Hand-over after the visit to the training and light-assembly cell

The customer wants a small six-axis industrial arm for the bench, with a pneumatic pin gripper and a plate to mount it on. It picks parts on one side, turns them over for inspection and sets them down on the other.  We expect to build 1,000 a year. It is a mid-priced product: cost matters, but not ahead of accuracy.

What it must do:
- Carry 3 kg, tool included, with the centre of mass up to 50 mm in front of the tool flange and 50 mm to the side.
- Reach 532 mm from the shoulder axis to the wrist centre.
- Turn 140° each way at the base and 150° each way in forearm roll. The gripper must turn 180° about its own axis.
- No joint slower than 135°/s; the three wrist joints at least 270°/s.
- Return to a taught point within 0.05 mm.
- Grip work of 0.4 kg.

What it must fit:
- A bench space of 230 x 320 mm, with M8 screws. Plugs may stand out behind.
- At most 30 kg without mounting plate and gripper. It comes to the bench by hoist.
- Tool face to ISO 9409-1-31.5-4-M5.
- The customer's controller cabinet: six 200 V servo amplifiers, 24 V brake outputs, and one cable with a 72-pole plug.
- Compressed air at 5 bar. Six user wires (24 V, 0.5 A) and two 3 mm air lines must reach the forearm without hanging outside.

What it must survive:
- Indoor use, dry, with fine dust.
- A power cut: the arm must not sink, and must still know its position afterwards, even after routine upkeep meanwhile.
- Loss of control: no single joint may run on until it breaks a casting or tears a wire or hose.

The designer's answer:

**1. What 3 kg at full stretch asks of each joint**

At full stretch the load hangs 532 + 90 + 50 = 672 mm from the shoulder: 3 x 9.81 x 0.672 = 20 N m. The arm's own weight adds about 35 N m, an estimate to be tested. So the shoulder (J2) must hold 55 N m, and it sizes the arm. At the wrist the load is √(140² + 50²) = 149 mm from the pitch axis, or 4.4 N m.

**2. Two near-equal links, hung in forks**

The upper arm is 260 mm long. The wrist centre is 270 mm ahead of the elbow axis and 30 above it: 260 + √(270² + 30²) = 532 mm.

A one-sided arm would be simpler to cast. But the reducer and its input shaft fill the axis on one side, so the wires would have to pass the joint outside. I make the upper arm a fork round turret and elbow, and the forearm a fork round the wrist. Reducer and belt sit in one cheek. A hollow trunnion with a support bearing sits in the other, and the wires pass through it.

**3. Gears without play**

A 0.05 mm error at the flange, 622 mm out, is 17 arc seconds. A planetary gear with one arc minute of play would give 0.18 mm at the base joint, where no weight takes up the play. All six joints therefore get strain-wave reducers with their own crossed-roller bearings.

**4. Motors beside the joints**

A J2 motor on its own axis would end at least 66 + 101 = 167 mm from the arm's centre plane; the cover ends at 97. So J1 to J5 have belts, and the J2 and J3 motors lie in the upper arm between its forks. J6's motor sits on its axis inside the wrist.

| Joint | Motor, ratio | Needs, N m | Rated / peak, N m | Reducer's mean limit |
|---|---|---|---|---|
| J1 | 80 W, 150 | acceleration only | 27 / 74 | 47 |
| J2 | 100 W, 240 | 55 | 57 / 113 | 64 |
| J3 | 80 W, 160 | 22, of which 10 own weight (estimate) | 29 / 56 | 35 |
| J4 | 50 W, 94 | 4.4 plus wrist | 10 / 30 | 26 |
| J5 | 50 W, 100 | 4.7, of which 0.3 own weight (estimate) | 7.7 / 19 | 7.7 |
| J6 | 30 W, 50 | 1.5 | 3.3 / 8.3 | 5.5 |

At J1 the load alone is 3 x 0.672² = 1.35 kg m². Bringing it to 200°/s in 0.2 s takes 24 N m, which leaves 50 N m of peak torque for the arm.

An 80 W motor at J2 would hold 80 / 314 x 240 x 0.75 = 46 N m, which is too little. The 100 W motor must run to 6,000 rpm for 150°/s.

**5. Belt pull kept off the gears**

At J2, J3 and J5 the input shaft runs in a 608 bearing in the cap and a 695 in the reducer's output, 22 mm apart. The belt pulls 10 mm outside the first: 80 N puts 116 N and 36 N on them. The support bearing opposite slides on its journal, so the reducer alone locates each link along the axis.

**6. Wires through joints that turn 320° and 340°**

J1 and J4 have hollow reducers, with acetal guard tubes of 19.5 and 15.5 mm bore. A solid J4 gear would put the harness outside, where it would wrap round the forearm. The wires lie loose between ties, so each twists by itself: 160° in 350 mm at J1 (460°/m) and 170° in 265 mm at J4 (640°/m). The screened pairs bear 820°/m. J3 turns them through 223° in 182 mm, so they must be tied at its mid-travel, -64°, for 610°/m each way; tied at zero they would reach 960°/m. If only the 165 mm along J4's axis took the twist, it would be 1,030°/m, so J4 needs a life test. So do J6's leads, which J5 twists by 120° in 116 mm (1,030°/m). The pairs don't bear that, which is a miss: J6's leads need 150 mm between ties (800°/m), and where the further 34 mm can lie without rubbing has to be worked out. Their life test must show that the twist spreads over the whole length.

**7. Ends of travel**

Stops with rubber buffers are met at 162° (J1), about 93° (J2), 49° down and 176° up (J3), 171° (J4) and 121° (J5). J6 turns ±360° and has no stop.

**8. Iron where it stands, aluminium where it swings**

The base is sand cast in iron, since its weight costs no torque. Turret, upper arm, elbow, forearm and wrist are A356, gravity die cast round sand cores. An upper arm milled from solid would start as a block of at least 375 x 148 x 148 mm, or 22 kg, most of it chips. Bearing and reducer seats are machined afterwards.

Two dowels clock the reducer output at J2, J3 and J5, and the reducer housing at J4. Their holes in the link are radial slots, because the pilot already centres it.

**9. Memory through a power cut**

Every motor has a spring-applied brake and an absolute encoder. A lithium cell sits on a hatch in the base with a board that has two battery sockets, so the fresh pack goes on before the old one comes off.

**10. A bought gripper with four pins**

A parallel air gripper presses with 45 N a jaw. With a friction of 0.1 and a safety factor of 2 it holds 2 x 45 x 0.1 / 2 = 4.5 N, or 0.46 kg. Its mounting plate and air fitting, which would strike the forearm, limit J5 to -70° to +105°; its hose, which runs outside the arm, limits J6 to -200° to 0°.

**Making**
- Covers: PC-ABS, injection moulded, on foam gaskets.
- Input caps, driven pulleys, seal ring, adapter and nose: 6061-T6, turned.
- Trunnions, input shafts and tool flange: C45, turned; trunnions and shafts also ground.
- Motor plates, hatches and cable brackets: sheet steel, laser cut, the angled brackets also bent.
- Jaws and finger bars: 6061-T6, milled.
- Buffers and stop pads: rubber, die cut.
- Gaskets of covers and hatches: closed-cell foam, die cut.
- Bought: motors, reducers, belts, motor pulleys, bearings, seals, connectors, battery, gripper, lifting eyes and screws.

**Assembly and service**
1. Screw the J1 reducer under the turret, set both on the base, then add motor and belt.
2. Lower the upper arm over the turret. Fit the J2 reducer, its output screws from inside, the input cap and the trunnion.
3. Join forearm and elbow at J4, lower them into the upper fork and fit J3 in the same way.
4. Fit the J2, J3 and J4 motors. Each plate has slots of ±1.5 mm for belt tension.
5. Fit the wrist, the J5 drive, then J6's motor, reducer, nose and flange.
6. Thread, tie and plug the harnesses, with J3 at -64° while its wires are tied. Plug pairs in the upper arm part the robot at J3.
7. Set the zeros with a 6 mm pin at J1, J2, J3 and J5 and a 3 mm key at J4 and J6. Close the covers and hatches on their gaskets, and run a bead of sealant round the edges of the bottom, connector and user plates.
8. Screw the plate to the bench, lower the robot onto its two pins, fasten it with four M10 screws and mount the gripper.

**Check against the brief**
- 3 kg at full stretch: to be tested. The estimate is 55 N m against 57, so long cycles out there must be slowed.
- Reach: met, 532 mm.
- Speed: met by the drive ratings; slowest joint 150°/s, wrist joints 300°/s or more.
- Angles: met; base 160°, roll 170°, gripper 200°.
- Return within 0.05 mm: to be tested.
- Work of 0.4 kg: met at rest, 0.46 kg; to be tested in motion.
- Bench space: met, 200 x 285 mm, with four M8 holes.
- Mass: met on the estimate, 27 kg. Two M8 eyes on the elbow take the hoist; the lift is to be tested.
- Tool face: met, four M5 on a 31.5 mm circle in a 40 mm flange with a 20 mm recess.
- 200 V motors, 24 V brakes, 72-pole plug, gripper air and user wires: met. The six motors take 60 of the 72 contacts, the gripper is made for 5 bar, and the six wires end in a socket rated 30 V, 1 A.
- Two 3 mm air lines: they reach the forearm inside the arm. Such small fittings may allow only 4.9 bar, so fittings and hoses are bought with a rating above 5 bar. Their pressure is to be tested; they may be bulkier, so their room under the upper arm's cover must be checked.
- Power cut: brakes on all joints, and encoders that stay fed while the battery is changed; holding to be tested. Parting the plugs in the upper arm loses the turn counts of J4 to J6, whose zeros must then be set again. A new J4 belt needs that parting: the buyer must say whether it is routine upkeep. If so, this is a miss: J5 and J6 need a backup cell beyond the plugs, and J4 needs one at its encoder, whose own plug must come off for the belt too.
- Loss of control: missed at J5 and J6 with the gripper on. J5 can drive the air fitting against the forearm before its stop is met, and J6 can tear the hose. J5's stops must move in until even their squeezed buffers hold the fitting clear, at the cost of travel without the gripper and a few degrees with it, and J6 needs a stop between nose and tool plate, met before the hose is taut. Both hold up the release; like J6's longer leads, they are still missing from the model below. Whether the hose has slack for all the travel of J1 to J4 isn't shown and must be worked out. J1 to J5 have stops, to be tested; the gears must be checked after such a crash. J2 can also drive the gripper into the bench before its stop is met, and several joints folded together can bring it against the turret, which the controller must prevent. When J2 strikes the bench, or one joint out of control closes such a fold, every casting must bear the blow, which has to be worked out and tested. An interlocked guard must keep people out of reach while the arm runs by itself; whoever teaches it inside the guard needs an enabling switch and reduced speed.
- Dust: to be tested. Bare metal joints would let fine dust past, so the hatches press on foam 1.5 mm thick in a recess 1 mm deep. Round their screws they still bear on metal, which keeps them earthed, so their inner faces and the seats stay free of paint. The bottom, connector and user plates have no gaskets but a bead of sealant round their edges. J5's 6 mm pin hole leads from the fork to the space under the forearm's cover and needs a plug, which isn't in the model yet.
- Cost: not costed. Drives, castings and tooling must be priced for 1,000 a year before release.

design.py (build123d, millimetres) builds the pieces and their assembly, and ends with product, the parts list, where each made piece names the folder of its shop programs. Its other words: bodies: what moves as one, the first standing still; joins: how the copies of a body hold; joints: a tree, each at 0 in the pose drawn; stops: copies that meet at the end of a range; couples: gears, screws, belts and cables; cables: drawn only; order: each copy with the way it comes from, and how far; show: about six seconds of the product at work; stands: false if it is held, hung or bolted down; mounted: what a wall, door or bench holds; yearly: how many are made in a year; spec: the ratings, loads, sizes and flows of such a product; drives: what moves each axis; tools: tool points with their payload; harnesses: wires and cables with their ends, holds and runs, cut to length. Part 1 of 4:

FILE: design.py
"""Six-axis bench robot, 3 kg payload and 532 mm reach, with a pneumatic pin gripper."""

import functools
import math
from collections import defaultdict
from contextlib import contextmanager
from typing import NamedTuple

from build123d import *


# ---------------------------------------------------------------- axes and pose
SHOULDER_Z, UPPER_ARM, ELBOW_OFFSET, FOREARM, FLANGE_REACH = 290, 260, 30, 270, 90
POSE = {"J1": 0, "J2": 7, "J3": 21, "J4": 0, "J5": 62, "J6": 0}  # from upper arm upright, forearm level
# Over all of it the forearm turns on J4 clear of the upper arm.
RANGE = {"J1": (-160, 160), "J2": (-85, 90), "J3": (-175, 48), "J4": (-170, 170), "J5": (-120, 120), "J6": (-360, 360)}
STOP_PAST = 1  # J3 and J5 meet their buffers so many degrees past each end of the range

DRAFT = 1.2
GASKET, GASKET_GAP = 1.5, 1  # closed-cell foam, squeezed by a third
COVER_WALL, RIM, COVER_SEAT = 2.5, 5, 3
PITCH = {2.5: 0.45, 3: 0.5, 4: 0.7, 5: 0.8, 6: 1.0, 8: 1.25, 10: 1.5}
CLEAR = {2.5: 2.9, 3: 3.4, 4: 4.5, 5: 5.5, 6: 6.6, 8: 9, 10: 11}
COVER_CLEAR = {3: CLEAR[3], 4: 4.8}  # the long arm covers take ISO 273 coarse, for the scatter of their shrinkage
HEAD = {2.5: 4.5, 3: 5.5, 4: 7, 5: 8.5, 6: 10, 10: 16}
CENTRE = ((0, 0),)


def polar(r, *angles):
    return tuple((r * math.cos(math.radians(a)), r * math.sin(math.radians(a))) for a in angles)


def bolt_circle(pcd, count):
    return polar(pcd / 2, *((k + 0.5) * 360 / count for k in range(count)))


def both_sides(*points):
    return tuple((side * u, v) for u, v in points for side in ((1, -1) if u else (1,)))


# ---------------------------------------------------------------- drives
class Motor(NamedTuple):
    watts: int
    square: float
    length: float
    pilot: float
    shaft: float
    shaft_length: float
    holes: tuple
    outlet: str
    grams: int


class Cup(NamedTuple):
    """A strain-wave unit with a crossed-roller bearing; reach runs from the flange's seat to the output face."""
    size: int
    ratio: int
    flange: float
    thick: float
    body: float
    reach: float
    screw: int
    holes: tuple
    hub: float
    hub_screw: int
    hub_holes: tuple
    hub_depth: float
    dowel: tuple
    dowel_holes: tuple
    mouth: float
    cord_bore: float
    cap: float
    grams: int


class Hollow(NamedTuple):
    """A strain-wave unit with a hollow input shaft; tail runs from its small end to the far face of the pulley on that shaft."""
    size: int
    ratio: int
    flange: float
    body: float
    screw: int
    flange_holes: tuple
    body_holes: tuple
    dowel_holes: tuple
    shaft: float
    bore: float
    tail: float
    tongue: float
    grams: int


class Pulley(NamedTuple):
    """One with a passage is screwed to the end of a hollow shaft; the others are keyed."""
    teeth: int
    bore: float
    passage: float = 0


class Trunnion(NamedTuple):
    flange: float
    thick: float
    pilot: float
    pilot_length: float
    journal: float
    race: float
    bore: float
    screw: int
    holes: tuple


MOTOR = {
    "J1": Motor(80, 40, 94, 30, 8, 25, polar(23, 45, 225), "side", 620),
    "J2": Motor(100, 40, 101, 30, 8, 25, polar(23, 45, 225), "rear", 680),
    "J3": Motor(80, 40, 94, 30, 8, 25, polar(23, 45, 225), "rear", 620),
    "J4": Motor(50, 40, 87, 30, 8, 25, polar(23, 45, 225), "side", 530),
    "J5": Motor(50, 40, 87, 30, 8, 25, polar(23, 45, 225), "side", 530),
    "J6": Motor(30, 28, 74, 20, 5, 26, polar(16, 45, 225), "leads", 230),
}
BRAKE_LENGTH, ENCODER_LENGTH, LEAD_OUTLET = 24, 16, (12, 5.5, 6)
POWER_SOCKET, SIGNAL_SOCKET = (13.3, 7.3, 6.1), (10.4, 4.6, 3.1)  # Micro-Fit 3.0 2 x 4, JST GH 7
SMALL_DOWEL = (3, 8)
DOWEL_FLOAT = 0.3  # a reducer is centred by its pilot and clocked by two dowels, which have this room each way in radial slots of the link
# J2 and J3 have catalogue sizes
CUP = {
    "J2": Cup(20, 120, 93, 10, 72, 28, 5, bolt_circle(82, 8), 44, 6, bolt_circle(32, 8), 10, (4, 10), polar(18.5, 0, 180), 54, 58, 6, 980),
    "J3": Cup(17, 80, 79, 8, 63, 29, 4, bolt_circle(71, 8), 38, 5, bolt_circle(27, 6), 11, (4, 10), polar(15, 0, 180), 46, 50, 5, 680),
    "J5": Cup(14, 80, 64, 5, 50, 16, 3, bolt_circle(57, 6), 30, 3, bolt_circle(23, 6), 7, SMALL_DOWEL, polar(11.5, 0, 180), 38, 42, 5, 350),
    "J6": Cup(11, 50, 60, 6, 42, 24, 3, bolt_circle(54, 6), 36, 3, polar(14.5, 75, 105, 255, 285), 7, (), (), 32, 42, 6, 180),
}
HOLLOW = {
    "J1": Hollow(20, 80, 95, 75, 4, bolt_circle(84, 8), bolt_circle(62, 8), (), 34, 23, 23, 54, 1380),
    "J4": Hollow(17, 50, 82, 64, 3, bolt_circle(74, 8), polar(27, 36, 72, 108, 144, 216, 252, 288, 324), polar(27, 0, 180), 30, 19, 25, 34, 1000),
}
MEAN_TORQUE = {"J1": 47, "J2": 64, "J3": 35, "J4": 26, "J5": 7.7, "J6": 5.5}  # N m that each unit bears without end
HOLLOW_LENGTH, HOLLOW_FLANGE, DECK, PILOT_DEPTH, PULLEY_PASS = 42, 12, 8, 2, 45
GUARD_FLANGE, GUARD_FLANGE_THICK, GUARD_PILOT, GUARD_PIN_R, GUARD_WALL, GUARD_FLARE, GUARD_OVER = 42, 3, 28, 17.5, 1.25, 0.4, 6
TONGUE_WALL, TONGUE_HEIGHT, TONGUE_TIE, TONGUE_TURN = 3.5, 7, 6, {"J1": 180, "J4": 90}
BELT_PITCH, BELT_WIDTH, BELT_BACK, PITCH_LINE, GROOVE, GROOVE_DEPTH = 3, 6, 1.2, 0.38, 2, 1.2
PULLEY_WIDTH, PULLEY_WEB, PULLEY_NOSE, PULLEY_FIT, SHAFT_FLAT = 10, 7, 1.5, 0.02, 0.5
# A motor pulley is keyed and has a clamp hub, which alone holds 3.5 N m against the largest motor's peak of 0.95.
MOTOR_PULLEY, MOTOR_KEY_LENGTH, MOTOR_KEY_Z = Pulley(24, 8), 14, 16
CLAMP_HUB, CLAMP_SLIT, CLAMP_SCREW = (20, 6), 0.6, (-7, 3.5, -3.3)
# On an input shaft an end screw draws the keyed pulley against the bearing's inner ring with 2.5 kN: that face alone holds 1.9 N m against J2's 1.26.
# On a hollow shaft four M3 screws hold 19 N m or more against J1's 1.23.
END_WASHER, END_THREAD = (4.3, 12, 1), 8.5  # ISO 7093 M4
PULLEY = {"J1": Pulley(45, HOLLOW["J1"].shaft, HOLLOW["J1"].bore), "J2": Pulley(48, 8), "J3": Pulley(48, 8),
          "J4": Pulley(45, HOLLOW["J4"].shaft, HOLLOW["J4"].bore), "J5": Pulley(30, 8)}
MOTOR_AT = {"J1": (0, 52), "J2": (0, 92), "J3": (4, -124), "J4": (0, -40), "J5": (90, 0)}  # from the joint's axis
PLATE, PLATE_SIZE, PLATE_SLOTS, SLOT_TRAVEL = 4, (68, 40), both_sides((28, 0)), 3  # J2's and J3's plates stay apart with both belts fully taken up
STANDOFF, LONG_STANDOFF, STANDOFF_R = 24, 55, 38
J4_MOTOR_TURN = 90  # its plugs look sideways and leave J4's axis to the harness
J4_STANDOFFS, ELBOW_POSTS = polar(STANDOFF_R, 90, 50, 217), polar(STANDOFF_R, 140, 115)  # the posts: cable angle, earth
J4_PLATE = ((21, -60, 3), (21, -6, 10), *((u, v, 5) for u, v in polar(44.5, 36, 52, 71, 89, 101)), (-8, 12, 3), (11, 12, 10), (11, -12, 10),
            (-37, -12, 5), (-37, -31, 5), (-21, -60, 3))  # open to one side, so that it comes off round the harness
# An input shaft runs in a 608 in its cap and a 695 in the reducer's output hub, 22 apart with the cam between them.
INPUT_D, INPUT_RACE, INPUT_WIDTH, INPUT_RACE_Z, INPUT_COLLAR = 8, 22, 7, 2.5, 12
TIP_D, TIP_RACE, TIP_WIDTH, TIP_Z = 5, 13, 4, -18
CAP_HUB, CAP_HEIGHT, INPUT_PULLEY_Z, CAM_Z = 27, 10.5, 11, (-11, -3)
CLIP, CLIP_GROOVE = (14, 0.9), (7, CAM_Z[0] - 0.95, CAM_Z[0])  # DIN 6799 7
CORD, CORD_GROOVE, GREASE_PORTS = 1.5, (2.1, 1.15), polar(16, 90, 270)  # an inlet and a vent
J6_CAM_HUB, J6_SEAL = (12, 6), (5, 22, 7)
J6_FIT = 0.01  # H6/h5 at the reducer's mouth, the motor's pilot and the cam's bore: the cam runs within 0.015 of the gear's axis
KEY, KEYSEAT, KEY_LENGTH, KEY_DEPTH = 2, 1.98, 6, 1.2  # DIN 6885 A, seat P9
CAM_SEAT = INPUT_D + 0.024  # r6
ARM_TRUNNION = Trunnion(72, 4, 48, 14.5, 45, 58, 39, 4, bolt_circle(60, 4))  # 6809 bearing
BUSH_BORE, BUSH_LENGTH, BUSH_FLANGE = 35, 26, (47, 2)  # a stock polymer bush keeps the loose wires off that trunnion's steel
WRIST_TRUNNION = Trunnion(52, 3, 33, 8.5, 30, 42, 24, 3, bolt_circle(43, 4))  # 6806 bearing
RACE_WIDTH, SEAL_WIDTH, BULKHEAD_TAIL = 7, 4, 10
HUB_WALL = {"J2": 8, "J3": 6, "J5": 5}
J6_MOTOR_SCREWS, ADAPTER_SEAT = polar(16, 135, 315), 3.5
SLIP, PRESS = 0.04, 0.03  # off and onto a shaft's diameter
JOURNAL_FIT, HOUSING_FIT = 0.008, 0.012  # k5 and N7 seats of ball bearings
FLOATING_FIT, END_FLOAT = 0.016, 0.3  # a support bearing's inner ring slides on a g6 journal, so the reducer alone locates the link

SPOT_FACE, SPOT_D = 1.6, 10  # cast faces that bear a screw, a standoff or an earth ring are cut back so far
WASHER_M3, EARTH_WASHER, EARTH_RING, EARTH_BOSS = (3.2, 7, 0.5), (4.3, 8, 0.5), 0.8, 11  # ISO 7089, DIN 6798 A

# ---------------------------------------------------------------- axis zeros
# At the zero of J1, J2, J3 and J5 one 6 mm pin passes a reamed hole in each of the two links
ZERO_PIN, ZERO_DEPTH = 6, 5
ZERO_AT = {"J1": polar(91, 90), "J2": polar(66.5, 222), "J3": polar(62, 90), "J5": polar(31, 90)}  # from the joint's axis
ZERO_NOTCH = (3, 1.2, 3.5)  # at the zero of J4 and J6 a 3 mm key lies in a notch in each rim: width, depth, length

# ---------------------------------------------------------------- base
BASE_PLATE = (-100, 100, -100, 185)
BASE_PLATE_THICK, DOWEL_DEPTH, BENCH_HOLES, BENCH_SINK = 12, 9, both_sides((84, 169), (45, -82)), 18
FOOT, FOOT_THICK, FOOT_CORNER = 180, 14, 12
ANCHORS, FOOT_DOWELS = both_sides((76, -76), (76, 76)), both_sides((82, -52))
FOOT_PIN = (6, 20)  # a round pin places the foot and a diamond pin clocks it
DIAMOND_SHANK, DIAMOND_HEAD, DIAMOND_LAND, DIAMOND_FLANK = 6.02, 5.97, 1, 30  # the p6 shank is tight in H7, so that it cannot turn
BASE_BARREL = ((0, 14), (85, 14), (82, 17), (80, 124, 2), (75, 124), (72, 137, 2), (44, 137), (43, 139), (0, 139))
BARREL_RIBS, RIB_D = polar(74, 13, 167), (24, 16)
BASE_ROOM = ((0, -2), (73.5, -2), (71, 110, 5), (67.5, 118, 5), (67, 127.4, 2), (0, 127.4))
BOX_HALF, BOX_STEP, BOX_END, BOX_TOP, BOX_WALL, BOX_EDGE = 61, 132, 178, 123, 7, 18
J1_SEAT = 137
BOTTOM_RECESS, BOTTOM_PLATE, BOTTOM_R, BOTTOM_HALF, BOTTOM_END = 5.5, 3, 85, 57, 175
BOTTOM_SCREWS = (*polar(79, 30, 150, 230, 310), *both_sides((51, 168)))
PANEL_Z, PANEL, PANEL_THICK, PANEL_WINDOW = 65, (116, 108), 4, (92, 80)
PANEL_SCREWS = both_sides((49, -47), (49, 47))
SOCKET_AT, SOCKET_CUTOUT, SOCKET_SCREWS = (0, -19), (86, 35), both_sides((51.5, -16), (51.5, 16))  # size 16 B housing
SOCKET_FLANGE, SOCKET_BODY = (113, 43), (93, 43)
SOCKET_EARTH = (-35, 0, -7)  # mouth of the screw terminal of the insert's leading earth contact
PANEL_USER, PANEL_AIR, PANEL_EARTH = (-24, 20), ((12, 20), (28, 20)), (-5, 20)
HATCH_AT, HATCH, HATCH_THICK, HATCH_WINDOW, HATCH_CORNER = (-57.5, 118, 66), (98, 70), 4, (76, 62), 6.5
HATCH_SCREWS = both_sides((43.5, 28), (43.5, -28))
HATCH_LEDGE = 3  # width of the recess for a hatch's gasket, round the window
BOARD, BOARD_AT, BOARD_SCREWS, BOARD_SPACER = (64, 30, 1.6), (0, 14), both_sides((27, 10), (27, -10)), 5
CELL_D, CELL_LENGTH, CELL_SCREW, CELL_OFFSET = 14.5, 50, (-4, -6), 14

# ---------------------------------------------------------------- turret
TURRET_RIM = ((0, 126), (100, 126), (100, 137, 3), (82.5, 141, 2), (82, 145, 2), (50, 165), (0, 165))
TURRET_BODY = ((0, 140), (81.5, 140), (79, 240), (0, 240))
TURRET_FRONT, TURRET_CORNER = ((57, 130), (55, 222, 3), (44, 226, 3), (44, 360)), 12
HEAD_R, HEAD_HALF, HEAD_FAR, TURRET_WALL, TURRET_CREASE, TURRET_SLOPE = 62, 44, 54, 7, 239, 25
TURRET_SKIRT = ((0, 120), (77.5, 120), (74, 144, 2), (50, 159), (0, 159))  # runs over the base's stop lug, both as cast
TURRET_ROOM = ((50, 130), (48.5, 217, 4), (37, 221, 4), (37, 360))
TURRET_CHEEK = ((0, 37), (77, 37, 4), (83, 48, 4), (93, 51), (0, 51))  # about J2: the wall behind the hollow that the arm's lug swings in
RIM_HOLES = polar(93, -162, -126, -90, -54, -18)
# J1's stop is a cast lug on the base and one in the turret's skirt, with a buffer on each of its faces; they meet at 162 degrees.
# A runaway's 17 J squeeze a buffer by under 3 mm at about 13 kN, which is 135 MPa at the root of the iron lug
J1_LUG, J1_LUG_HALF = ((41, 135), (42, 156), (50, 156), (69.5, 144), (70, 135)), 7
BUFFER, BUFFER_THICK, BUFFER_HALF = ((49, 139, 1), (70, 139, 1), (70, 144, 1), (51, 156, 1), (49, 156, 1)), 6, 11
J1_SHELF = J1_SEAT + HOLLOW_LENGTH
TURRET_HATCH_AT, TURRET_HATCH, TURRET_WINDOW, TURRET_HATCH_SCREWS = (-54, 0, 199), (84, 31), (58, 23), both_sides((36, 0))

# ---------------------------------------------------------------- upper arm
ARM_OUTLINE, ARM_COVER_TOP, ARM_BLEND = (62, 45, 53), (36, 28, 30), 60  # lower radius, half depth, upper radius
ARM_HALF, ARM_FLOOR, ARM_COVER_HEIGHT, ARM_COVER_SKIRT, ARM_COVER_EDGE = 74, 65, 22, 3, 8
LOWER_GAP, ARM_GAP, BRIDGE, TUNNEL = 46, 56, (66, 161), (71, 157.5)
SCOOP_R, SCOOP_Z, SCOOP_SLOPE, SCOOP_LENGTH, SCOOP_RUN_OUT = 85, 92, 23, 82, 16
EYE_RELIEF = ((60, 104), (29, 147, 12), (29, 172), (60, 172))  # the lifting eyes swing in here
STOP_LUG_R, STOP_LUG_X, STOP_LUG_SPAN, STOP_LUG_HOLES = 72, 63, ((-10, 31), (-80, 28), (-80, -56), (-10, -59)), polar(66.5, 165, 195)
ZERO_LUG_Z, ZERO_LUG_X = UPPER_ARM + ZERO_AT["J3"][0][1], 68
ARM_SCREWS = both_sides((0, 306.5), (46.5, 257), (38, 203), (39, 50), (54.5, -7), (24, -49.5))
J2_SEAT, J3_SEAT, FAR_SEAT, ARM_PAD, ARM_BRIDGES = 56, 64, 64, 68, (58, 178)
ARM_EARTH_AT = (31, 166)
# J2's stop is a pad in a rebate along each lower edge of the bridge; the rebate's ramp leaves it room to bulge.
PAD, PAD_Y, PAD_SEAT = (94, 8, 8), 40, 72
PAD_RAMP, TUNNEL_CORNER = (25, 35), 20
# J3's stop: a lug on the elbow swings round the end of the far cheek and lands on a buffer, which sits in a ledge on each edge of that cheek
J3_BUFFER, J3_BUFFER_X, J3_BUFFER_Y = (15, 25, 12), -64.5, 61.5
J3_STOPS = ((-1, 210, RANGE["J3"][1]), (1, 202, RANGE["J3"][0]))  # front and rear: side, height of the buffer's seat, end of the range
LEDGE_WIDTH, LEDGE_TOP, LEDGE_ROOT, LEDGE_TIP, LEDGE_SEAT_CORNER = 19, 3.5, (41, -30), (74, -7), 3.2  # heights from the seat

# ---------------------------------------------------------------- elbow
DRUM_R, DRUM_HALF, BARREL_R, ELBOW_WALL = 53, 54, 52, 5
ELBOW_FRONT, ELBOW_REAR, ELBOW_TAPER = -62, 54, 4
ELBOW_SECTION = (53.3, 83.3, -44, 20)  # half width, top, bottom, lower corners
CAP_SECTIONS = ((0, 49.5, 79.5, -40.2, 16), (3, 49, 78.5, -40, 16), (25, 40, 55.5, -37, 14))
CAP_SCREWS = both_sides((41, 42), (39, -30))
EYES, EYE_Z, EYE_TURNS = both_sides((37, -40)), 90, (-15, 35)
CROWN, CROWN_Z = (-47, 47, -57, 20, 24), 85
TOP_BOSSES, TOP_BOSS_Z, BOSS_BLEND = ((-24, -8),), 96, 4
J3_LUG_END, J3_LUG_HEEL, J3_LUG_CORNER, J3_LUG_ROOT = 73, (-49.5, 29, 20), 2, 1.5
J4_SEAT = -54
RING, RING_SPIGOT, RING_SCREWS, RING_SEAT = 8, 8.5, polar(39, 70, 170, 245, 355), 4.5
RING_PILOT, RING_BORE = 68, HOLLOW["J4"].body + 0.6
J4_SEAL = (70, 85, 7)  # shaft, seat, width
# J4's stop: at 171 degrees a lug on the forearm's neck meets the finger of a steel slider, which lies between two buffers in the elbow's face.
# A runaway's 2.8 J with the drive's peak behind them squeeze a buffer by 6.5 mm at 2.1 kN: 95 MPa at the lug's root and 410 MPa at the finger's
J4_STOP_AT, J4_STOP_GAP, J4_STOP_STROKE = 300, 0.5, 12  # the slider's place round the axis, the play round lug and finger, the finger's free degrees
J4_LUG, J4_LUG_HALF, J4_LUG_HEIGHT = (43.5, 49.5), 5.5, 6  # radii, degrees, mm
J4_TRACK, J4_TRACK_DEPTH, J4_TRACK_CORNER = (36, 48), 12, 3.2
SLIDER_HALF, SLIDER_PLAY, FINGER_R, FINGER_HALF = 18, 0.2, 42, 3.5
J4_BUFFER, J4_BUFFER_HALF = 10, 14  # a square section, with room to bulge

# ---------------------------------------------------------------- forearm
NECK = ((0, 71), (52, 71), (52, 80, 10), (49.5, 94, 10), (49.5, 215), (0, 215))
FORE_REAR, FORE_STEP, FORE_HIGH, FORE_TIP_R, FORE_CORNER = -98, -218, 45, 42, 13
FORE_HALF, FORE_FLOOR, FORK_GAP, FORE_COVER_HEIGHT, FORE_COVER_RAISED = 50, 41, 34, 19, 22
FORK_ROOT = ((-189, 56), (-224, 6, 12), (-224, -6, 12), (-189, -56))
# J5's stop: a flank of the wrist's square flange lands on a buffer, which is sunk in each slope of the fork's root.
J5_BUFFER, J5_BUFFER_AT = (36, 14, 8), 37  # its middle, along the wrist from J5
J5_REBATE_PLAY, J5_REBATE_FLARE, J5_REBATE_FLOOR = 0.3, 20, 6  # the flare leaves the buffer room to bulge
FORE_SCREWS = ((-307, 0), (-198, 39), (-198, -39), (-105.5, 37.5), (-105.5, -37.5))
FORE_NOTCHES, FORK_BLEND = ((-206, -190, 35.5), (-112, -88, 34)), 10
HUMP_Y, HUMP_Z, HUMP_OVAL = -177, 67, (44, 16)
HUMP_SIDE = ((-146, 88, 12), (-108, 44), (-108, 30))
HUMP_PAD, HUMP_PAD_Z, HUMP_PAD_HOLES = (-17, 17, -126, -105, 4), 61, both_sides((8, -112))
USER_PLATE, USER_SOCKET, USER_AIR, USER_SCREWS, USER_WINDOW = 2, (-16, 0), ((5, 0), (21, 0)), both_sides((36.5, 0), (0, 12)), (60, 17)
CLAMP_AT = (37, -191)
J5_SEAT, FORE_BRIDGE, FORE_PAD, FORE_EARTH = 40, -228, 44, (29, -122, -26)

# ---------------------------------------------------------------- wrist and tool flange
WRIST_R, WRIST_HALF, WRIST_NECK_R, WRIST_FACE, WRIST_PILOT = 41, 32, 31.5, 44, 44
WRIST_FLARE, WRIST_FLANK, WRIST_CORNER = ((0, 22), (30, 22), (42, 40)), 32.8, 15  # the neck flares into a square flange
NOSE_R, NOSE_END, NOSE_SCREW_SEAT = 33, 79, 66
SEAL_COVER, SEAL_COVER_SEAT, SEAL_COVER_SCREWS, NOSE_SEAL, NOSE_PILOT = 5, 2, polar(28, 0, 120, 240), 46, (47, 1.5)
J6_SEAT = WRIST_FACE + CUP["J6"].cap + CUP["J6"].thick
FLANGE_D, FLANGE_THICK, FLANGE_RECESS, FLANGE_RECESS_DEPTH, FLANGE_BORE = 40, 10, 20, 6, 12  # ISO 9409-1-31.5-4-M5
FLANGE_HOLES, FLANGE_PIN, FLANGE_SEAT = bolt_circle(31.5, 4), polar(15.75, 0), 6.5

# ---------------------------------------------------------------- gripper
# The cell's own tool: with 45 N a jaw its bare pins hold work of 0.45 kg, at a safety factor of 2.
# The bare robot has the whole of RANGE. With this tool's data the controller takes narrower limits: within them plate and fitting
# clear the forearm by 3.5 mm, and J6 only unwinds the 140 mm of free hose, which then has 134 mm to span at most.
TOOL_RANGE = {"J5": (-70, 105), "J6": (-200, 0)}
TOOL_PLATE, TOOL_HALF, TOOL_TAIL, TOOL_SPIGOT, TOOL_SEAT = 8, 32, -52, 3, 2.8
GRIPPER, GRIPPER_SCREWS, GRIPPER_PORT, TOOL_INLET = (44, 54, 34), ((16, 21), (-16, -21)), (-18, 19), (-43, 19)
JAW, JAW_END, JAW_STROKE, SLIDE, SLIDE_Z, JAW_POCKET = 8, 50, 6, (24, 12), 27, 1.5
BAR, BAR_INNER, BAR_SCREWS = 7, 8, ((28, 24), (28, -24))
PINS, PIN_D, PIN_LENGTH = ((18, 18), (18, -18)), 6, 26

# ---------------------------------------------------------------- cable supports
SHEET, ANGLE_SHEET, TAB, TAB_NECK = 2, 3, 10, 6
ANGLE_HEEL, ANGLE_FOOT, ELBOW_FOOT, ANGLE_LEG, ANGLE_WIDTH, ANGLE_TIE = 5.5, 31, 22, 48, 12, 40
BRIDGE_SCREWS, BRIDGE_TIE = both_sides((20, 0)), 11
CLAMP_FOOT, CLAMP_LEG = 14, 26
HOSE, DATA_PAIR, J6_LEAD = 3, 2.2, 2.4


# ================================================================ modelling helpers
WAYS = {"+X": ((0, 1, 0), (1, 0, 0)), "-X": ((0, -1, 0), (-1, 0, 0)), "+Y": ((-1, 0, 0), (0, 1, 0)),
        "-Y": ((1, 0, 0), (0, -1, 0)), "+Z": ((1, 0, 0), (0, 0, 1)), "-Z": ((1, 0, 0), (0, 0, -1))}
CUT, KEEP = Mode.SUBTRACT, Mode.INTERSECT


def facing(way, x=0, y=0, z=0):
    """The plane through a point that looks along one of the piece's axes."""
    return Plane((x, y, z), *WAYS[way])


SIDE, FRONT, REAR = facing("+X"), facing("-Y"), facing("+Y")


def outline(corners):
    """A polygon of (u, v) or (u, v, radius) corners."""
    points = [c[:2] for c in corners]
    turn = sum(a[0] * b[1] - a[1] * b[0] for a, b in zip(points, points[1:] + points[:1]))
    with BuildSketch() as s:
        Polygon(*(points if turn > 0 else points[::-1]), align=None)
        for u, v, radius in (c for c in corners if len(c) > 2):
            fillet(s.vertices().sort_by_distance((u, v, 0))[0], radius)
    return s.sketch


def symmetric(half):
    return outline([*half, *((-c[0], *c[1:]) for c in half[::-1])])


def oblong(u0, u1, v0, v1, radius=0):
    return outline([(u, v, radius) if radius else (u, v) for u, v in ((u0, v0), (u1, v0), (u1, v1), (u0, v1))])


def centred(width, height, radius=0):
    return oblong(-width / 2, width / 2, -height / 2, height / 2, radius)


def hexagon(across_flats):
    return outline(polar(across_flats / math.sqrt(3), *range(0, 360, 60)))


def sector(inner, outer, half, middle=0, corner=0):
    """A piece of a ring, half degrees to each side of middle."""
    with BuildSketch() as s:
        with BuildLine():
            arcs = [polar(r, middle - half, middle, middle + half) for r in (outer, inner)]
            for arc in arcs:
                ThreePointArc(*arc)
            for end in (0, -1):
                Line(arcs[0][end], arcs[1][end])
        make_face()
        if corner:
            fillet(s.vertices(), corner)
    return s.sketch


def prism(sketch, start, end, plane=Plane.XY, mode=Mode.ADD, taper=0):
    """Extrudes a sketch between two heights over a plane."""
    way = plane.z_dir * math.copysign(1, end - start)
    face = (plane.offset(start) * sketch).faces()
    extrude([f if f.normal_at().dot(way) > 0 else -f for f in face], abs(end - start), dir=way, taper=taper, mode=mode)


def turned(profile, plane=Plane.XY, mode=Mode.ADD):
    """Revolves (radius, height) corners about a plane's normal."""
    revolve(plane * (Plane.XZ * outline(profile)), Axis(plane.origin, plane.z_dir), mode=mode)


def rod(d, start, end, plane=Plane.XY, at=CENTRE, mode=Mode.ADD, end_d=None):
    """Round bosses or holes between two heights over a plane; end_d tapers them."""
    with Locations(*(plane.location * Pos(u, v, (start + end) / 2) for u, v in at)):
        if end_d is None:
            Cylinder(d / 2, abs(end - start), mode=mode)
        else:
            Cone(*((d / 2, end_d / 2) if end > start else (end_d / 2, d / 2)), abs(end - start), mode=mode)


class Bore(NamedTuple):
    """A machined round seat below a plane; cored is the hole that is there before, lead its entry chamfer. Seats with either a lead or fit are bored to H7."""
    name: str
    plane: Plane
    d: float
    depth: float
    cored: float = 0
    lead: float = 0
    fit: bool = False


class Holes(NamedTuple):
    """A pattern of holes below a plane: drill, tap (depth is the thread's), ream, slot (drilled, then milled out for a dowel), or sink (a counterbore)."""
    name: str
    plane: Plane
    at: tuple
    d: float
    depth: float
    kind: str = "drill"

    def drilled(self):
        """The drill's diameter, its depth at full diameter, and the length of its 140 degree point."""
        under, beyond = (PITCH[self.d], 2 * PITCH[self.d]) if self.kind == "tap" else (0.2, 1) if self.kind in ("ream", "slot") else (0, 0)
        d = round(self.d - under, 2)
        return d, self.depth + beyond, 0 if self.kind == "sink" else d / 2 * math.tan(math.radians(20))


class Pocket(NamedTuple):
    name: str
    plane: Plane
    sketch: Sketch
    depth: float


def zero_notch(plane, r, angle, length=ZERO_NOTCH[2]):
    """A round-bottomed notch in a rim of radius r."""
    width, depth, _ = ZERO_NOTCH
    with BuildSketch() as s:
        with PolarLocations(r - depth + 2 * width, 1, angle):
            SlotOverall(4 * width, width)
    return Pocket("zero notch", plane, s.sketch, length)


def dowel_slots(d, at):
    """Slots that point at the origin, a slip fit on their dowels across."""
    with BuildSketch() as s:
        for u, v in at:
            with Locations((u, v)):
                SlotCenterToCenter(2 * DOWEL_FLOAT, d + SLIP, rotation=math.degrees(math.atan2(v, u)))
    return s.sketch


def machine(features):
    """Cuts seats, pockets and holes into the part being built."""
    for f in features:
        if isinstance(f, Pocket):
            prism(f.sketch, -f.depth, 0, f.plane, CUT)
        elif isinstance(f, Bore):
            mouth = [(f.d / 2, -f.lead), (f.d / 2 + f.lead, 0)] if f.lead else [(f.d / 2, 0)]
            turned([(0, -f.depth), (f.d / 2, -f.depth), *mouth, (0, 0)], f.plane, CUT)
        else:
            if f.kind == "slot":
                prism(dowel_slots(f.d, f.at), -f.depth, 0, f.plane, CUT)
            else:
                rod(f.d, -f.depth, 0, f.plane, f.at, CUT)
            d, depth, tip = f.drilled()
            if depth > f.depth:
                rod(d, -depth, -f.depth, f.plane, f.at, CUT)
            if tip:
                rod(d, -depth, -depth - tip, f.plane, f.at, CUT, end_d=0)


# ================================================================ base
def base_plate_cuts():
    top = Plane.XY.offset(BASE_PLATE_THICK)
    return [Holes("anchor screws", top, ANCHORS, 10, BASE_PLATE_THICK + 4, "tap"), Holes("foot dowels", top, FOOT_DOWELS, FOOT_PIN[0], DOWEL_DEPTH, "ream")]


def make_base_plate():
    """The bare steel plate between foot and bench; its countersinks take ISO 10642 M8."""
    with BuildPart() as p:
        prism(oblong(*BASE_PLATE), 0, BASE_PLATE_THICK)
        machine(base_plate_cuts())
        with Locations(*((u, v, BASE_PLATE_THICK) for u, v in BENCH_HOLES)):
            CounterSinkHole(CLEAR[8] / 2, BENCH_SINK / 2, counter_sink_angle=90)
    return p.part


@functools.cache
def base_skin(stock=0):
    with BuildSketch() as footprint:
        RectangleRounded(FOOT, FOOT, FOOT_CORNER)
        add(oblong(-BOX_HALF, BOX_HALF, 0, BOX_END + 4))
    with BuildPart() as neck:
        prism(oblong(-BOX_HALF, BOX_HALF, 0, BOX_STEP + 6), FOOT_THICK, BOX_TOP - 1, taper=DRAFT)
        fillet(neck.edges().group_by(Axis.Z)[-1].filter_by(Axis.Y), BOX_EDGE)
    with BuildPart() as box:
        prism(oblong(-BOX_HALF, BOX_HALF, BOX_STEP, BOX_END + 4), FOOT_THICK, BOX_TOP, taper=DRAFT)
        fillet([e for e in box.edges() if e.center().Z > FOOT_THICK + 1 and e.center().Y < BOX_END], 3)
    with BuildPart() as lug:
        prism(outline([(0, 0), *polar(80, 90 - J1_LUG_HALF, 90 + J1_LUG_HALF)]), J1_SEAT - 1, J1_SEAT + 20, taper=DRAFT)
        turned(J1_LUG, mode=KEEP)
    with BuildPart() as p:
        prism(footprint.sketch, FOOT_THICK, -stock, taper=2)
        turned(BASE_BARREL)
        rod(RIB_D[0], FOOT_THICK, BOX_TOP - 3, at=BARREL_RIBS, end_d=RIB_D[1])
        add([neck.part, box.part, lug.part])
        if not stock:
            split(bisect_by=REAR.offset(BOX_END), keep=Keep.BOTTOM)
    return p.part


@functools.cache
def base_room():
    half, end, roof = BOX_HALF - BOX_WALL - 1, BOX_END - BOX_WALL, BOX_TOP - BOX_WALL - 1
    with BuildPart() as p:
        prism(symmetric([(half, 0), (half, end - 13, 10), (half - 11, end, 10)]), -2, roof, taper=DRAFT)
        fillet(p.edges().group_by(Axis.Z)[-1], 7)
        turned(BASE_ROOM)
        rod(14, roof - 4, roof + 1, at=ZERO_AT["J1"], mode=CUT, end_d=20)
    return p.part


def bottom_outline(gap=0):
    with BuildSketch() as s:
        Circle(BOTTOM_R + gap)
        add(oblong(-BOTTOM_HALF - gap, BOTTOM_HALF + gap, 0, BOTTOM_END + gap, 8.5 + gap))
    return s.sketch


J1_STANDOFFS = tuple((u, MOTOR_AT["J1"][1]) for u, _ in PLATE_SLOTS)


def hatch_ledge(window, play=0):
    """The outline of the recess for a hatch's gasket; the hatch still bears on metal round its screws."""
    return centred(*(size + 2 * (HATCH_LEDGE - play) for size in window), HATCH_CORNER + HATCH_LEDGE - play)


def hatch_cuts(seat, size, window, depth, screws):
    return [Pocket("hatch seat", seat.offset(4.5), centred(size[0] + 1, size[1] + 1, HATCH_CORNER), 4.5),
            Pocket("gasket recess", seat, hatch_ledge(window), GASKET_GAP),
            Pocket("hatch window", seat, centred(*window, HATCH_CORNER), depth),
            Holes("hatch screws", seat, screws, 4, 8, "tap")]


def base_cuts():
    unit, under, deck, panel = HOLLOW["J1"], facing("-Z").rotated((0, 0, 180)), Plane.XY.offset(J1_SEAT), facing("+Y", y=BOX_END, z=PANEL_Z)
    roof = under.offset(DECK + SPOT_FACE - J1_SEAT)
    return [
        Pocket("bottom plate recess", under, bottom_outline(0.5), BOTTOM_RECESS),
        Holes("bottom plate screws", under.offset(-BOTTOM_RECESS), BOTTOM_SCREWS, 4, 8, "tap"),
        Holes("anchor holes", under, ANCHORS, CLEAR[10], FOOT_THICK + 1),
        Holes("foot dowels", under, FOOT_DOWELS, FOOT_PIN[0], FOOT_THICK + 1, "ream"),
        Holes("spot faces", roof, (*unit.body_holes, *J1_STANDOFFS, (0, -STANDOFF_R)), SPOT_D, SPOT_FACE, "sink"),
        Bore("J1 reducer seat", deck.offset(PILOT_DEPTH), unit.body, PILOT_DEPTH, 0, 0.5),
        Bore("pulley passage", deck, PULLEY_PASS, DECK + SPOT_FACE + 1),
        Holes("J1 reducer screws", deck, unit.body_holes, CLEAR[unit.screw], DECK + 1),
        Holes("standoffs", deck, J1_STANDOFFS, 4, DECK + 3, "tap"),
        Holes("cable standoff", under.offset(DECK - J1_SEAT), ((0, -STANDOFF_R),), 4, DECK + 4, "tap"),
        Holes("zero pin hole", Plane.XY.offset(BOX_TOP - 1), ZERO_AT["J1"], ZERO_PIN, ZERO_DEPTH, "ream"),
        Pocket("connector window", panel, centred(*PANEL_WINDOW, 9), 13),
        Holes("connector plate screws", panel, PANEL_SCREWS, 4, 9, "tap"),
        Holes("room for the socket screws", panel, SOCKET_HOLES, CLEAR[4], 4),
        *hatch_cuts(facing("-X", *HATCH_AT), HATCH, HATCH_WINDOW, 9, HATCH_SCREWS),
    ]


def make_base():
    with BuildPart() as p:
        add(base_skin())
        add(base_room(), mode=CUT)
        machine(base_cuts())
    return p.part


# ================================================================ turret
def turret_side(inset=0):
    """The turret from the side: round head, upright neck, sloping shoulders."""
    r, crease, run = HEAD_R - inset, TURRET_CREASE - inset / 4, 30
    foot = crease - run / math.tan(math.radians(TURRET_SLOPE))
    with BuildSketch() as s:
        add(symmetric([(r + run, 132), (r + run, foot), (r, crease, 8), (r, SHOULDER_Z)]))
        with Locations((0, SHOULDER_Z)):
            Circle(r)
    return s.sketch


J2_AXIS = facing("+X", z=SHOULDER_Z)


@functools.cache
def turret_skin():
    (u0, v0), (u1, v1, _) = TURRET_FRONT[:2]
    with BuildPart() as body:
        turned(TURRET_BODY)
        prism(symmetric([(u0, v0), (2 * u1 - u0, 2 * v1 - v0)]), -100, 100, FRONT, KEEP)
        fillet([e for e in body.edges() if e.bounding_box().size.Z > 50], TURRET_CORNER)
        rod(170, TURRET_BODY[-1][1], SHOULDER_Z + HEAD_R + 1)
    with BuildPart() as p:
        for side in (1, -1):
            prism(turret_side(), 0, side * 60, SIDE, taper=DRAFT)
        add(body.part, mode=KEEP)
        prism(symmetric(TURRET_FRONT), -100, 100, FRONT, KEEP)
        for side in (1, -1):
            rod(2 * STOP_LUG_R + 3, side * HEAD_HALF, side * 60, J2_AXIS, mode=CUT, end_d=2 * STOP_LUG_R + 5)
        rod(2 * HEAD_R - 2.5, -HEAD_HALF, -HEAD_FAR, J2_AXIS, end_d=2 * HEAD_R - 3.5)
        turned(TURRET_RIM)
    return p.part


@functools.cache
def turret_room():
    unit, (inner, low, _), roof, slant = CUP["J2"], BUFFER[0], TURRET_SKIRT[-1][1], math.radians(BUFFER_HALF)
    lug = symmetric([(r * math.tan(slant) - BUFFER_THICK / math.cos(slant), -r) for r in (inner, 80)])
    with BuildPart() as p:
        prism(turret_side(TURRET_WALL), -60, 60, SIDE)
        prism(symmetric(TURRET_ROOM), -100, 100, FRONT, KEEP)
        rod(148, 120, 360, mode=KEEP, end_d=138)
        for way in ("+X", "-X"):
            turned(TURRET_CHEEK, facing(way, z=SHOULDER_Z), CUT)
        turned(TURRET_SKIRT)
        prism(oblong(-52, 52, J1_SHELF - PILOT_DEPTH, J1_SHELF + DECK, 3), -60, 60, SIDE, CUT)
        prism(lug, low, roof + 1, mode=CUT)
        prism(oblong(-60, 60, -80, -inner), roof - 1, roof + 5, mode=CUT)  # ties the lug to both side walls
        rod(unit.body + 16, J2_SEAT - unit.reach - 9, 60, J2_AXIS, mode=CUT)
        rod(14, HEAD_HALF - 11, 60, J2_AXIS, ZERO_AT["J2"], CUT)
        rod(2 * (HEAD_R - TURRET_WALL - 2), TURRET_WALL - HEAD_FAR, 0, J2_AXIS)
        rod(ARM_TRUNNION.race + 12, -60, 15 - HEAD_FAR, J2_AXIS, mode=CUT)
        rod(ARM_TRUNNION.race - 8, -HEAD_FAR, 0, J2_AXIS)
        rod(unit.body, J2_SEAT - unit.reach + 3.2, HEAD_HALF, J2_AXIS)
    return p.part

def hub_cuts(joint, trunnion, z, half, seat, far_half, far_seat):
    """The seats of a link that hangs in a fork: reducer output on +x, support bearing on -x."""
    unit, wall, near, far = CUP[joint], HUB_WALL[joint], facing("+X", z=z), facing("-X", z=z)
    output, race_floor = seat - unit.reach, far_seat - trunnion.pilot_length - RACE_WIDTH
    return [
        Bore("reducer room", near.offset(half), unit.body + 3, half - output - PILOT_DEPTH),
        Bore("output pilot", near.offset(output + PILOT_DEPTH), unit.hub, PILOT_DEPTH, 0, 0.5),
        Holes("output screws", near.offset(output), unit.hub_holes, CLEAR[unit.hub_screw], wall + 2),
        Holes("output dowels", near.offset(output), unit.dowel_holes, unit.dowel[0], wall + 0.5, "slot"),
        Bore("bearing seat", far.offset(far_half), trunnion.race - HOUSING_FIT, far_half - race_floor, trunnion.race - 8, 0.5),
        Bore("bearing shoulder", far.offset(race_floor), trunnion.race - 4, 4, trunnion.race - 8),
        Bore("screw seat", far.offset(wall + 1.5 - output), unit.hub, 1.5),
    ]


def shelf_cuts(joint, shelf):
    """The seats for a hollow reducer's flange and its guard tube."""
    unit, floor = HOLLOW[joint], shelf.offset(-GUARD_FLANGE_THICK)
    return [
        Bore("reducer flange seat", shelf.offset(PILOT_DEPTH), unit.flange, PILOT_DEPTH, fit=True),
        Bore("guard flange recess", shelf, GUARD_FLANGE + 0.5, GUARD_FLANGE_THICK),
        Bore("guard tube seat", floor, GUARD_PILOT, DECK - GUARD_FLANGE_THICK + 1, 0, 0.5),
        Holes("guard tube dowel", floor, polar(GUARD_PIN_R, TONGUE_TURN[joint]), SMALL_DOWEL[0], DECK - GUARD_FLANGE_THICK + 1, "ream"),
        Holes("reducer flange screws", shelf, unit.flange_holes, 4, DECK + 2.5, "tap"),
    ]


def turret_cuts():
    return [
        *shelf_cuts("J1", facing("-Z", z=J1_SHELF)),
        Holes("J1 zero pin hole", facing("-Z", z=TURRET_RIM[0][1]), tuple((u, -v) for u, v in ZERO_AT["J1"]), ZERO_PIN, 15, "ream"),
        Holes("J2 zero pin hole", J2_AXIS.offset(HEAD_HALF), ZERO_AT["J2"], ZERO_PIN, ZERO_DEPTH, "ream"),
        Holes("limit dog holes", facing("-Z", z=TURRET_RIM[0][1]), tuple((u, -v) for u, v in RIM_HOLES), 5, 15, "tap"),
        *hub_cuts("J2", ARM_TRUNNION, SHOULDER_Z, HEAD_HALF, J2_SEAT, HEAD_FAR, FAR_SEAT),
        Holes("earth post", J2_AXIS.offset(J2_SEAT - CUP["J2"].reach), CENTRE, 4, HUB_WALL["J2"] + 3, "tap"),
        *hatch_cuts(facing("-X", *TURRET_HATCH_AT), TURRET_HATCH, TURRET_WINDOW, 14, TURRET_HATCH_SCREWS),
    ]


def make_turret():
    with BuildPart() as p:
        add(turret_skin())
        add(turret_room(), mode=CUT)
        machine(turret_cuts())
    return p.part


# ================================================================ upper arm
def arm_side(sizes=ARM_OUTLINE, inset=0):
    lower, half, upper = (s - inset for s in sizes)
    with BuildSketch() as s:
        Circle(lower)
        with Locations((0, UPPER_ARM)):
            Circle(upper)
        add(oblong(-half, half, 0, UPPER_ARM))
        fillet([v for v in s.vertices() if abs(abs(v.X) - half) < 0.01], ARM_BLEND + inset)
    return s.sketch


def opening(side, screws, boss):
    """What a cover's rim and screw bosses leave open."""
    with BuildSketch() as s:
        add(side)
        with Locations(*screws):
            Circle(boss / 2, mode=CUT)
    return s.sketch


def scoop(radius):
    """Cuts the hollow in the bridge that the folded forearm lies in."""
    axis = Plane(Pos(0, -ARM_OUTLINE[1], SCOOP_Z) * Rot(-SCOOP_SLOPE, 0, 0) * Pos(0, -SCOOP_R, 0))
    turned([(0, -20), (radius, -20), (radius, SCOOP_LENGTH, SCOOP_RUN_OUT), (0, SCOOP_LENGTH)], axis, CUT)


def j3_ledge(side, seat):
    (root, foot), (tip, under), half = LEDGE_ROOT, LEDGE_TIP, LEDGE_WIDTH / 2
    out = facing("+Y" if side > 0 else "-Y", J3_BUFFER_X, z=seat)
    with BuildPart() as p:
        prism(oblong(-half, half, foot, LEDGE_TOP), 0, tip, out, taper=DRAFT)
        profile = [(side * root, foot), (side * tip, under, 6), (side * tip, LEDGE_TOP), (side * root, LEDGE_TOP)]
        prism(outline(profile), -half, half, facing("+X", J3_BUFFER_X, z=seat), KEEP)
    return p.part


ARM_MOTORS = (MOTOR_AT["J2"], (MOTOR_AT["J3"][0], UPPER_ARM + MOTOR_AT["J3"][1]))
ARM_BRIDGE_SCREWS = tuple((u, z) for z in ARM_BRIDGES for u, _ in BRIDGE_SCREWS)


@functools.cache
def arm_skin(stock=0):
    with BuildSketch() as lug:
        Circle(STOP_LUG_R)
        add(outline(STOP_LUG_SPAN), mode=KEEP)
        fillet([v for v in lug.vertices() if v.X < -20], 4)
    ledges = [j3_ledge(side, seat) for side, seat, _ in J3_STOPS]
    with BuildPart() as p:
        prism(arm_side(), -ARM_HALF - stock, ARM_HALF + stock, SIDE)
        scoop(SCOOP_R)
        prism(outline(EYE_RELIEF), 0.5 - ARM_GAP, ARM_GAP - 0.5, SIDE, CUT)
        prism(lug.sketch, LOWER_GAP, STOP_LUG_X, SIDE)
        prism(symmetric([(12, ZERO_LUG_Z - 14), (7, ZERO_LUG_Z + 7, 5)]), ARM_GAP, ZERO_LUG_X, SIDE)
        add(ledges)
    return p.part


@functools.cache
def arm_room():
    """The two forks, the stop pads' rebates, the pockets under the covers and the motor tunnel through the bridge."""
    half, pocket = ARM_OUTLINE[1] - RIM, opening(arm_side(inset=RIM), ARM_SCREWS, 11)
    with BuildPart() as fork:
        prism(oblong(-ARM_GAP, ARM_GAP, -80, PAD_SEAT, 3), -80, 80, FRONT)
        prism(symmetric([(PAD_RAMP[0], BRIDGE[0]), (PAD_RAMP[1], PAD_SEAT)]), -ARM_HALF, ARM_HALF, SIDE, CUT)
        prism(oblong(-ARM_GAP, ARM_GAP, -80, BRIDGE[0], 3), -80, 80, FRONT)
        rod(2 * ARM_OUTLINE[0], LOWER_GAP, ARM_HALF, SIDE, mode=CUT)
        prism(outline(STOP_LUG_SPAN), LOWER_GAP, ARM_HALF, SIDE, CUT)
    with BuildPart() as p:
        prism(symmetric([(half - 1, TUNNEL[0], TUNNEL_CORNER), (half - 1, TUNNEL[1], 5)]), -ARM_FLOOR, ARM_GAP - 1, SIDE)
        scoop(SCOOP_R + RIM)
        prism(Pos(-RIM, 0) * outline(EYE_RELIEF), -ARM_FLOOR, ARM_GAP, SIDE, CUT)
        for side in (1, -1):
            prism(pocket, side * ARM_FLOOR, side * (ARM_HALF + 2), SIDE)
        prism(oblong(-half, half, ARM_MOTORS[0][1] - 16, ARM_MOTORS[1][1] + 16), ARM_FLOOR, ARM_PAD + 1, SIDE, CUT)
        for y, z in ARM_MOTORS:
            prism(oblong(y - 22, y + 22, z - 22.5, z + 22.5, 3), ARM_GAP - 2, ARM_HALF, SIDE)
        rod(10, -ARM_FLOOR, -ARM_PAD, SIDE, ARM_BRIDGE_SCREWS, CUT)
        rod(EARTH_BOSS, ARM_FLOOR, ARM_PAD + SPOT_FACE, facing("-X"), [ARM_EARTH_AT], CUT)
        add(fork.part)
        prism(oblong(-ARM_GAP, ARM_GAP, BRIDGE[1], UPPER_ARM + 90, 8), -60, 60, FRONT)
        rod(CUP["J2"].flange - 2, J2_SEAT + 2, ARM_HALF, SIDE)
        for joint, z in (("J2", 0), ("J3", UPPER_ARM)):
            rod(CUP[joint].body - 4, 0, ARM_HALF, SIDE, [(0, z)])
            rod(ARM_TRUNNION.pilot - 4, -ARM_HALF, 0, SIDE, [(0, z)])
    return p.part


def cheek_cuts(joint, trunnion, y, z, gap, floor, seat, far_seat):
    """The seats in a fork: reducer flange on +x, trunnion on -x."""
    unit, near, far = CUP[joint], facing("+X", y=y, z=z), facing("-X", y=y, z=z)
    return [
        Bore(f"{joint} flange face", near.offset(floor), unit.flange + 1, floor - seat, unit.body - 4),
        Bore(f"{joint} reducer seat", near.offset(seat), unit.body, seat - gap + 1, unit.body - 4, 0.5),
        Holes(f"{joint} reducer screws", near.offset(seat), unit.holes, unit.screw, seat - gap + 2, "tap"),
        Bore(f"{joint} trunnion face", far.offset(floor), trunnion.flange + 1, floor - far_seat, trunnion.pilot - 4),
        Bore(f"{joint} trunnion seat", far.offset(far_seat), trunnion.pilot, min(far_seat - gap, DECK) + 1, trunnion.pilot - 4, 0.5),
        Holes(f"{joint} trunnion screws", far.offset(far_seat), trunnion.holes, trunnion.screw, min(far_seat - gap, DECK) + 2, "tap"),
    ]


def arm_cuts():
    pad = oblong(-35, 39, ARM_MOTORS[0][1] - 24, ARM_MOTORS[1][1] + 24, 6.5)
    half = J3_BUFFER[1] / 2 + LEDGE_SEAT_CORNER
    buffer_seat = oblong(-half, half, 0, 2 * LEDGE_TOP, LEDGE_SEAT_CORNER)
    return [
        *cheek_cuts("J2", ARM_TRUNNION, 0, 0, LOWER_GAP, ARM_FLOOR, J2_SEAT, FAR_SEAT),
        *cheek_cuts("J3", ARM_TRUNNION, 0, UPPER_ARM, ARM_GAP, ARM_FLOOR, J3_SEAT, FAR_SEAT),
        Pocket("motor pad", SIDE.offset(ARM_PAD + 1), pad, 1),
        Holes("motor plate screws", SIDE.offset(ARM_PAD), tuple((y + u, z) for y, z in ARM_MOTORS for u, _ in PLATE_SLOTS), 4, 8, "tap"),
        Holes("stop lug holes", SIDE.offset(STOP_LUG_X), STOP_LUG_HOLES, 4, 8, "tap"),
        Holes("J2 zero pin hole", SIDE.offset(STOP_LUG_X), ZERO_AT["J2"], ZERO_PIN, STOP_LUG_X - LOWER_GAP + 1, "ream"),
        Holes("J3 zero pin hole", facing("+X", ZERO_LUG_X, z=UPPER_ARM), ZERO_AT["J3"], ZERO_PIN, ZERO_LUG_X - ARM_GAP + 1, "ream"),
        *(Pocket("J3 buffer seat", facing("-X", -ARM_HALF, side * J3_BUFFER_Y, seat), buffer_seat, LEDGE_WIDTH) for side, seat, _ in J3_STOPS),
        Holes("earth seat", facing("-X").offset(ARM_PAD + SPOT_FACE), (ARM_EARTH_AT,), EARTH_BOSS + 3, SPOT_FACE, "sink"),
        Holes("earth screw", facing("-X").offset(ARM_PAD), (ARM_EARTH_AT,), 4, 9, "tap"),
        Holes("cable bridge screws", facing("-X").offset(ARM_PAD), ARM_BRIDGE_SCREWS, 3, 8, "tap"),
        *(Holes("cover screws", facing(way).offset(ARM_HALF), ARM_SCREWS, 4, 8, "tap") for way in ("+X", "-X")),
    ]


def make_upper_arm():
    with BuildPart() as p:
        add(arm_skin())
        add(arm_room(), mode=CUT)
        machine(arm_cuts())
    return p.part


# ================================================================ elbow
def elbow_section(half, top, bottom, corner, inset=0):
    """Round on top, square with round corners below."""
    r, middle = half - inset, top - half
    with BuildSketch() as s:
        add(symmetric([(r, bottom + inset, corner - inset), (r, middle)]))
        with Locations((0, middle)):
            Circle(r)
    return s.sketch


J4_AXIS = facing("-Y", z=ELBOW_OFFSET)


def j3_lug_side(margin=0, heel=J3_LUG_HEEL):
    """The lug from the side: its lower and its upper face each lie flat on a buffer at the stop."""
    _, length, thick = J3_BUFFER
    corners = [Vector(side * J3_BUFFER_Y + u, seat + thick - UPPER_ARM).rotate(Axis.Z, side * STOP_PAST - end)
               for side, seat, end in J3_STOPS for u in (length / 2, -length / 2)]
    with BuildSketch() as s:
        add(outline([*((c.X, c.Y, J3_LUG_CORNER) for c in corners), heel]))
        if margin:
            offset(amount=margin)
    return s.sketch


@functools.cache
def j3_lug(stock=0):
    """Its foot ties it to drum and bulkhead, and its tip reaches past the seal ring."""
    with BuildPart() as p:
        prism(j3_lug_side(J3_LUG_CORNER, heel=(0, 0)), -DRUM_HALF / 2, -DRUM_HALF - stock, SIDE)
        prism(j3_lug_side(stock), -DRUM_HALF - stock, -J3_LUG_END, SIDE)
        if not stock:  # the cutter's corner leaves this round
            fillet(p.faces().filter_by(Axis.X).sort_by(Axis.X)[1].inner_wires()[0].edges(), J3_LUG_ROOT)
        prism(oblong(stock - DRUM_HALF - J3_LUG_ROOT, 0, -100, ELBOW_FRONT - stock, J3_LUG_ROOT), 0, EYE_Z, mode=CUT)
    return p.part


@functools.cache
def elbow_skin(stock=0):
    (y, z), = ZERO_AT["J3"]
    with BuildPart() as crown:
        prism(oblong(*CROWN), ELBOW_OFFSET + 16, CROWN_Z, taper=12)
        fillet(crown.edges().group_by(Axis.Z)[-1], 12)
    with BuildPart() as p:
        prism(elbow_section(*ELBOW_SECTION), 0, ELBOW_REAR + stock, REAR, taper=ELBOW_TAPER)
        turned([(0, 0), (ELBOW_SECTION[0], 0), (BARREL_R, stock - ELBOW_FRONT), (0, stock - ELBOW_FRONT)], J4_AXIS)
        rod(2 * DRUM_R, -DRUM_HALF - stock, DRUM_HALF + stock, SIDE)
        add(crown.part)
        fillet(p.edges(Select.NEW), BOSS_BLEND)
        for u, v in EYES:  # the eyes' bosses flare into the crown
            loft([Face(Wire.make_circle(r, Plane((u - math.copysign(shift, u), v, height)))) for r, shift, height in ((20, 7, ELBOW_OFFSET + 8), (9.5, 0, EYE_Z))])
            fillet(p.edges(Select.NEW), BOSS_BLEND - 1)
        rod(30, EYE_Z - 22, TOP_BOSS_Z, at=TOP_BOSSES, end_d=16)
        fillet(p.edges(Select.NEW), BOSS_BLEND)
        prism(oblong(34, DRUM_HALF - 1, y - 11, y + 11, 4), z - 20, z + 9, taper=2)
        add(j3_lug(stock))
    return p.part


@functools.cache
def elbow_room():
    unit, r = CUP["J3"], DRUM_R - ELBOW_WALL
    with BuildPart() as p:
        prism(elbow_section(*ELBOW_SECTION, ELBOW_WALL), 0, ELBOW_REAR + 2, REAR, taper=ELBOW_TAPER - 0.5)
        rod(2 * (BARREL_R - ELBOW_WALL), -1, 60, J4_AXIS)
        rod(2 * r, 2 - r, r - 2, SIDE)
        split(bisect_by=FRONT.offset(-J4_SEAT - DECK - SPOT_FACE), keep=Keep.BOTTOM)
        rod(unit.body + 14, J3_SEAT - unit.reach - 7.1, 60, SIDE, mode=CUT)
        rod(ARM_TRUNNION.race + 12, -60, 14 - DRUM_HALF, SIDE, mode=CUT)
        rod(12, ELBOW_REAR - 14, ELBOW_REAR + 2, REAR, CAP_SCREWS, CUT)
        rod(ARM_TRUNNION.race - 8, -DRUM_HALF - 2, 0, SIDE)
        rod(unit.body, J3_SEAT - unit.reach + 4, DRUM_HALF + 2, SIDE)
        rod(PULLEY_PASS - 4, 0, 2 - ELBOW_FRONT, J4_AXIS)
        rod(HOLLOW["J4"].body - 4, 2 - J4_SEAT, 2 - ELBOW_FRONT, J4_AXIS)
    return p.part


def elbow_cuts():
    unit, front, seat = HOLLOW["J4"], J4_AXIS.offset(-ELBOW_FRONT), J4_AXIS.offset(-J4_SEAT)
    bulkhead, posts = facing("+Y", y=J4_SEAT + DECK + SPOT_FACE, z=ELBOW_OFFSET), (*J4_STANDOFFS, *ELBOW_POSTS)
    return [
        *hub_cuts("J3", ARM_TRUNNION, 0, DRUM_HALF, J3_SEAT, DRUM_HALF, FAR_SEAT),
        Holes("zero pin hole", SIDE.offset(DRUM_HALF - 1), ZERO_AT["J3"], ZERO_PIN, ZERO_DEPTH, "ream"),
        Bore("seal ring pilot", front, RING_PILOT, PILOT_DEPTH + 0.3, unit.body - 4, 0.5),
        Bore("J4 reducer seat", front.offset(-PILOT_DEPTH - 0.3), unit.body, J4_SEAT - ELBOW_FRONT - PILOT_DEPTH - 0.3, PULLEY_PASS - 4, 0.5),
        Bore("pulley passage", seat, PULLEY_PASS, DECK + SPOT_FACE + 1, PULLEY_PASS - 4),
        Pocket("stop track", front, sector(*J4_TRACK, SLIDER_HALF + 2 * J4_BUFFER_HALF, J4_STOP_AT, J4_TRACK_CORNER), J4_TRACK_DEPTH),
        Holes("J4 reducer screws", seat, unit.body_holes, CLEAR[unit.screw], DECK + SPOT_FACE + 1),
        Holes("J4 reducer dowels", seat, unit.dowel_holes, SMALL_DOWEL[0], SMALL_DOWEL[1] / 2 + 1, "slot"),
        Holes("standoffs", front, posts, 4, J4_SEAT - ELBOW_FRONT + DECK + SPOT_FACE + 2, "tap"),
        Holes("spot faces", bulkhead, tuple((-u, v) for u, v in (*unit.body_holes, *posts)), SPOT_D, SPOT_FACE, "sink"),
        Holes("seal ring screws", front, RING_SCREWS, 3, 9, "tap"),
        Holes("cap screws", REAR.offset(ELBOW_REAR), CAP_SCREWS, 3, 8, "tap"),
        Holes("lifting eyes", Plane.XY.offset(EYE_Z), EYES, 8, 16, "tap"),
        Holes("mounting boss", Plane.XY.offset(TOP_BOSS_Z), TOP_BOSSES, 5, 10, "tap"),
    ]


def make_elbow():
    with BuildPart() as p:
        add(elbow_skin())
        add(elbow_room(), mode=CUT)
        machine(elbow_cuts())
    return p.part


# ================================================================ forearm
def forearm_side(inset=0):
    high, r = FORE_HIGH - inset, FORE_TIP_R - inset
    lean = math.degrees(math.atan2(FORE_HIGH - FORE_TIP_R, FOREARM + FORE_STEP + 10))
    (u, v), = polar(r, 90 + lean)
    with BuildSketch() as s:
        upper = [(u - FOREARM, v), (FORE_STEP + 10, high, 200 - inset), (FORE_REAR - inset, high, FORE_CORNER - inset)]
        add(outline([*upper, (FORE_REAR + 1.2 - inset, 0, 200 - inset), *((c[0], -c[1], *c[2:]) for c in upper[::-1])]))
        with BuildLine():
            ThreePointArc((u - FOREARM, v), (-FOREARM - r, 0), (u - FOREARM, -v))
            Line((u - FOREARM, -v), (u - FOREARM, v))
        make_face()
    return s.sketch
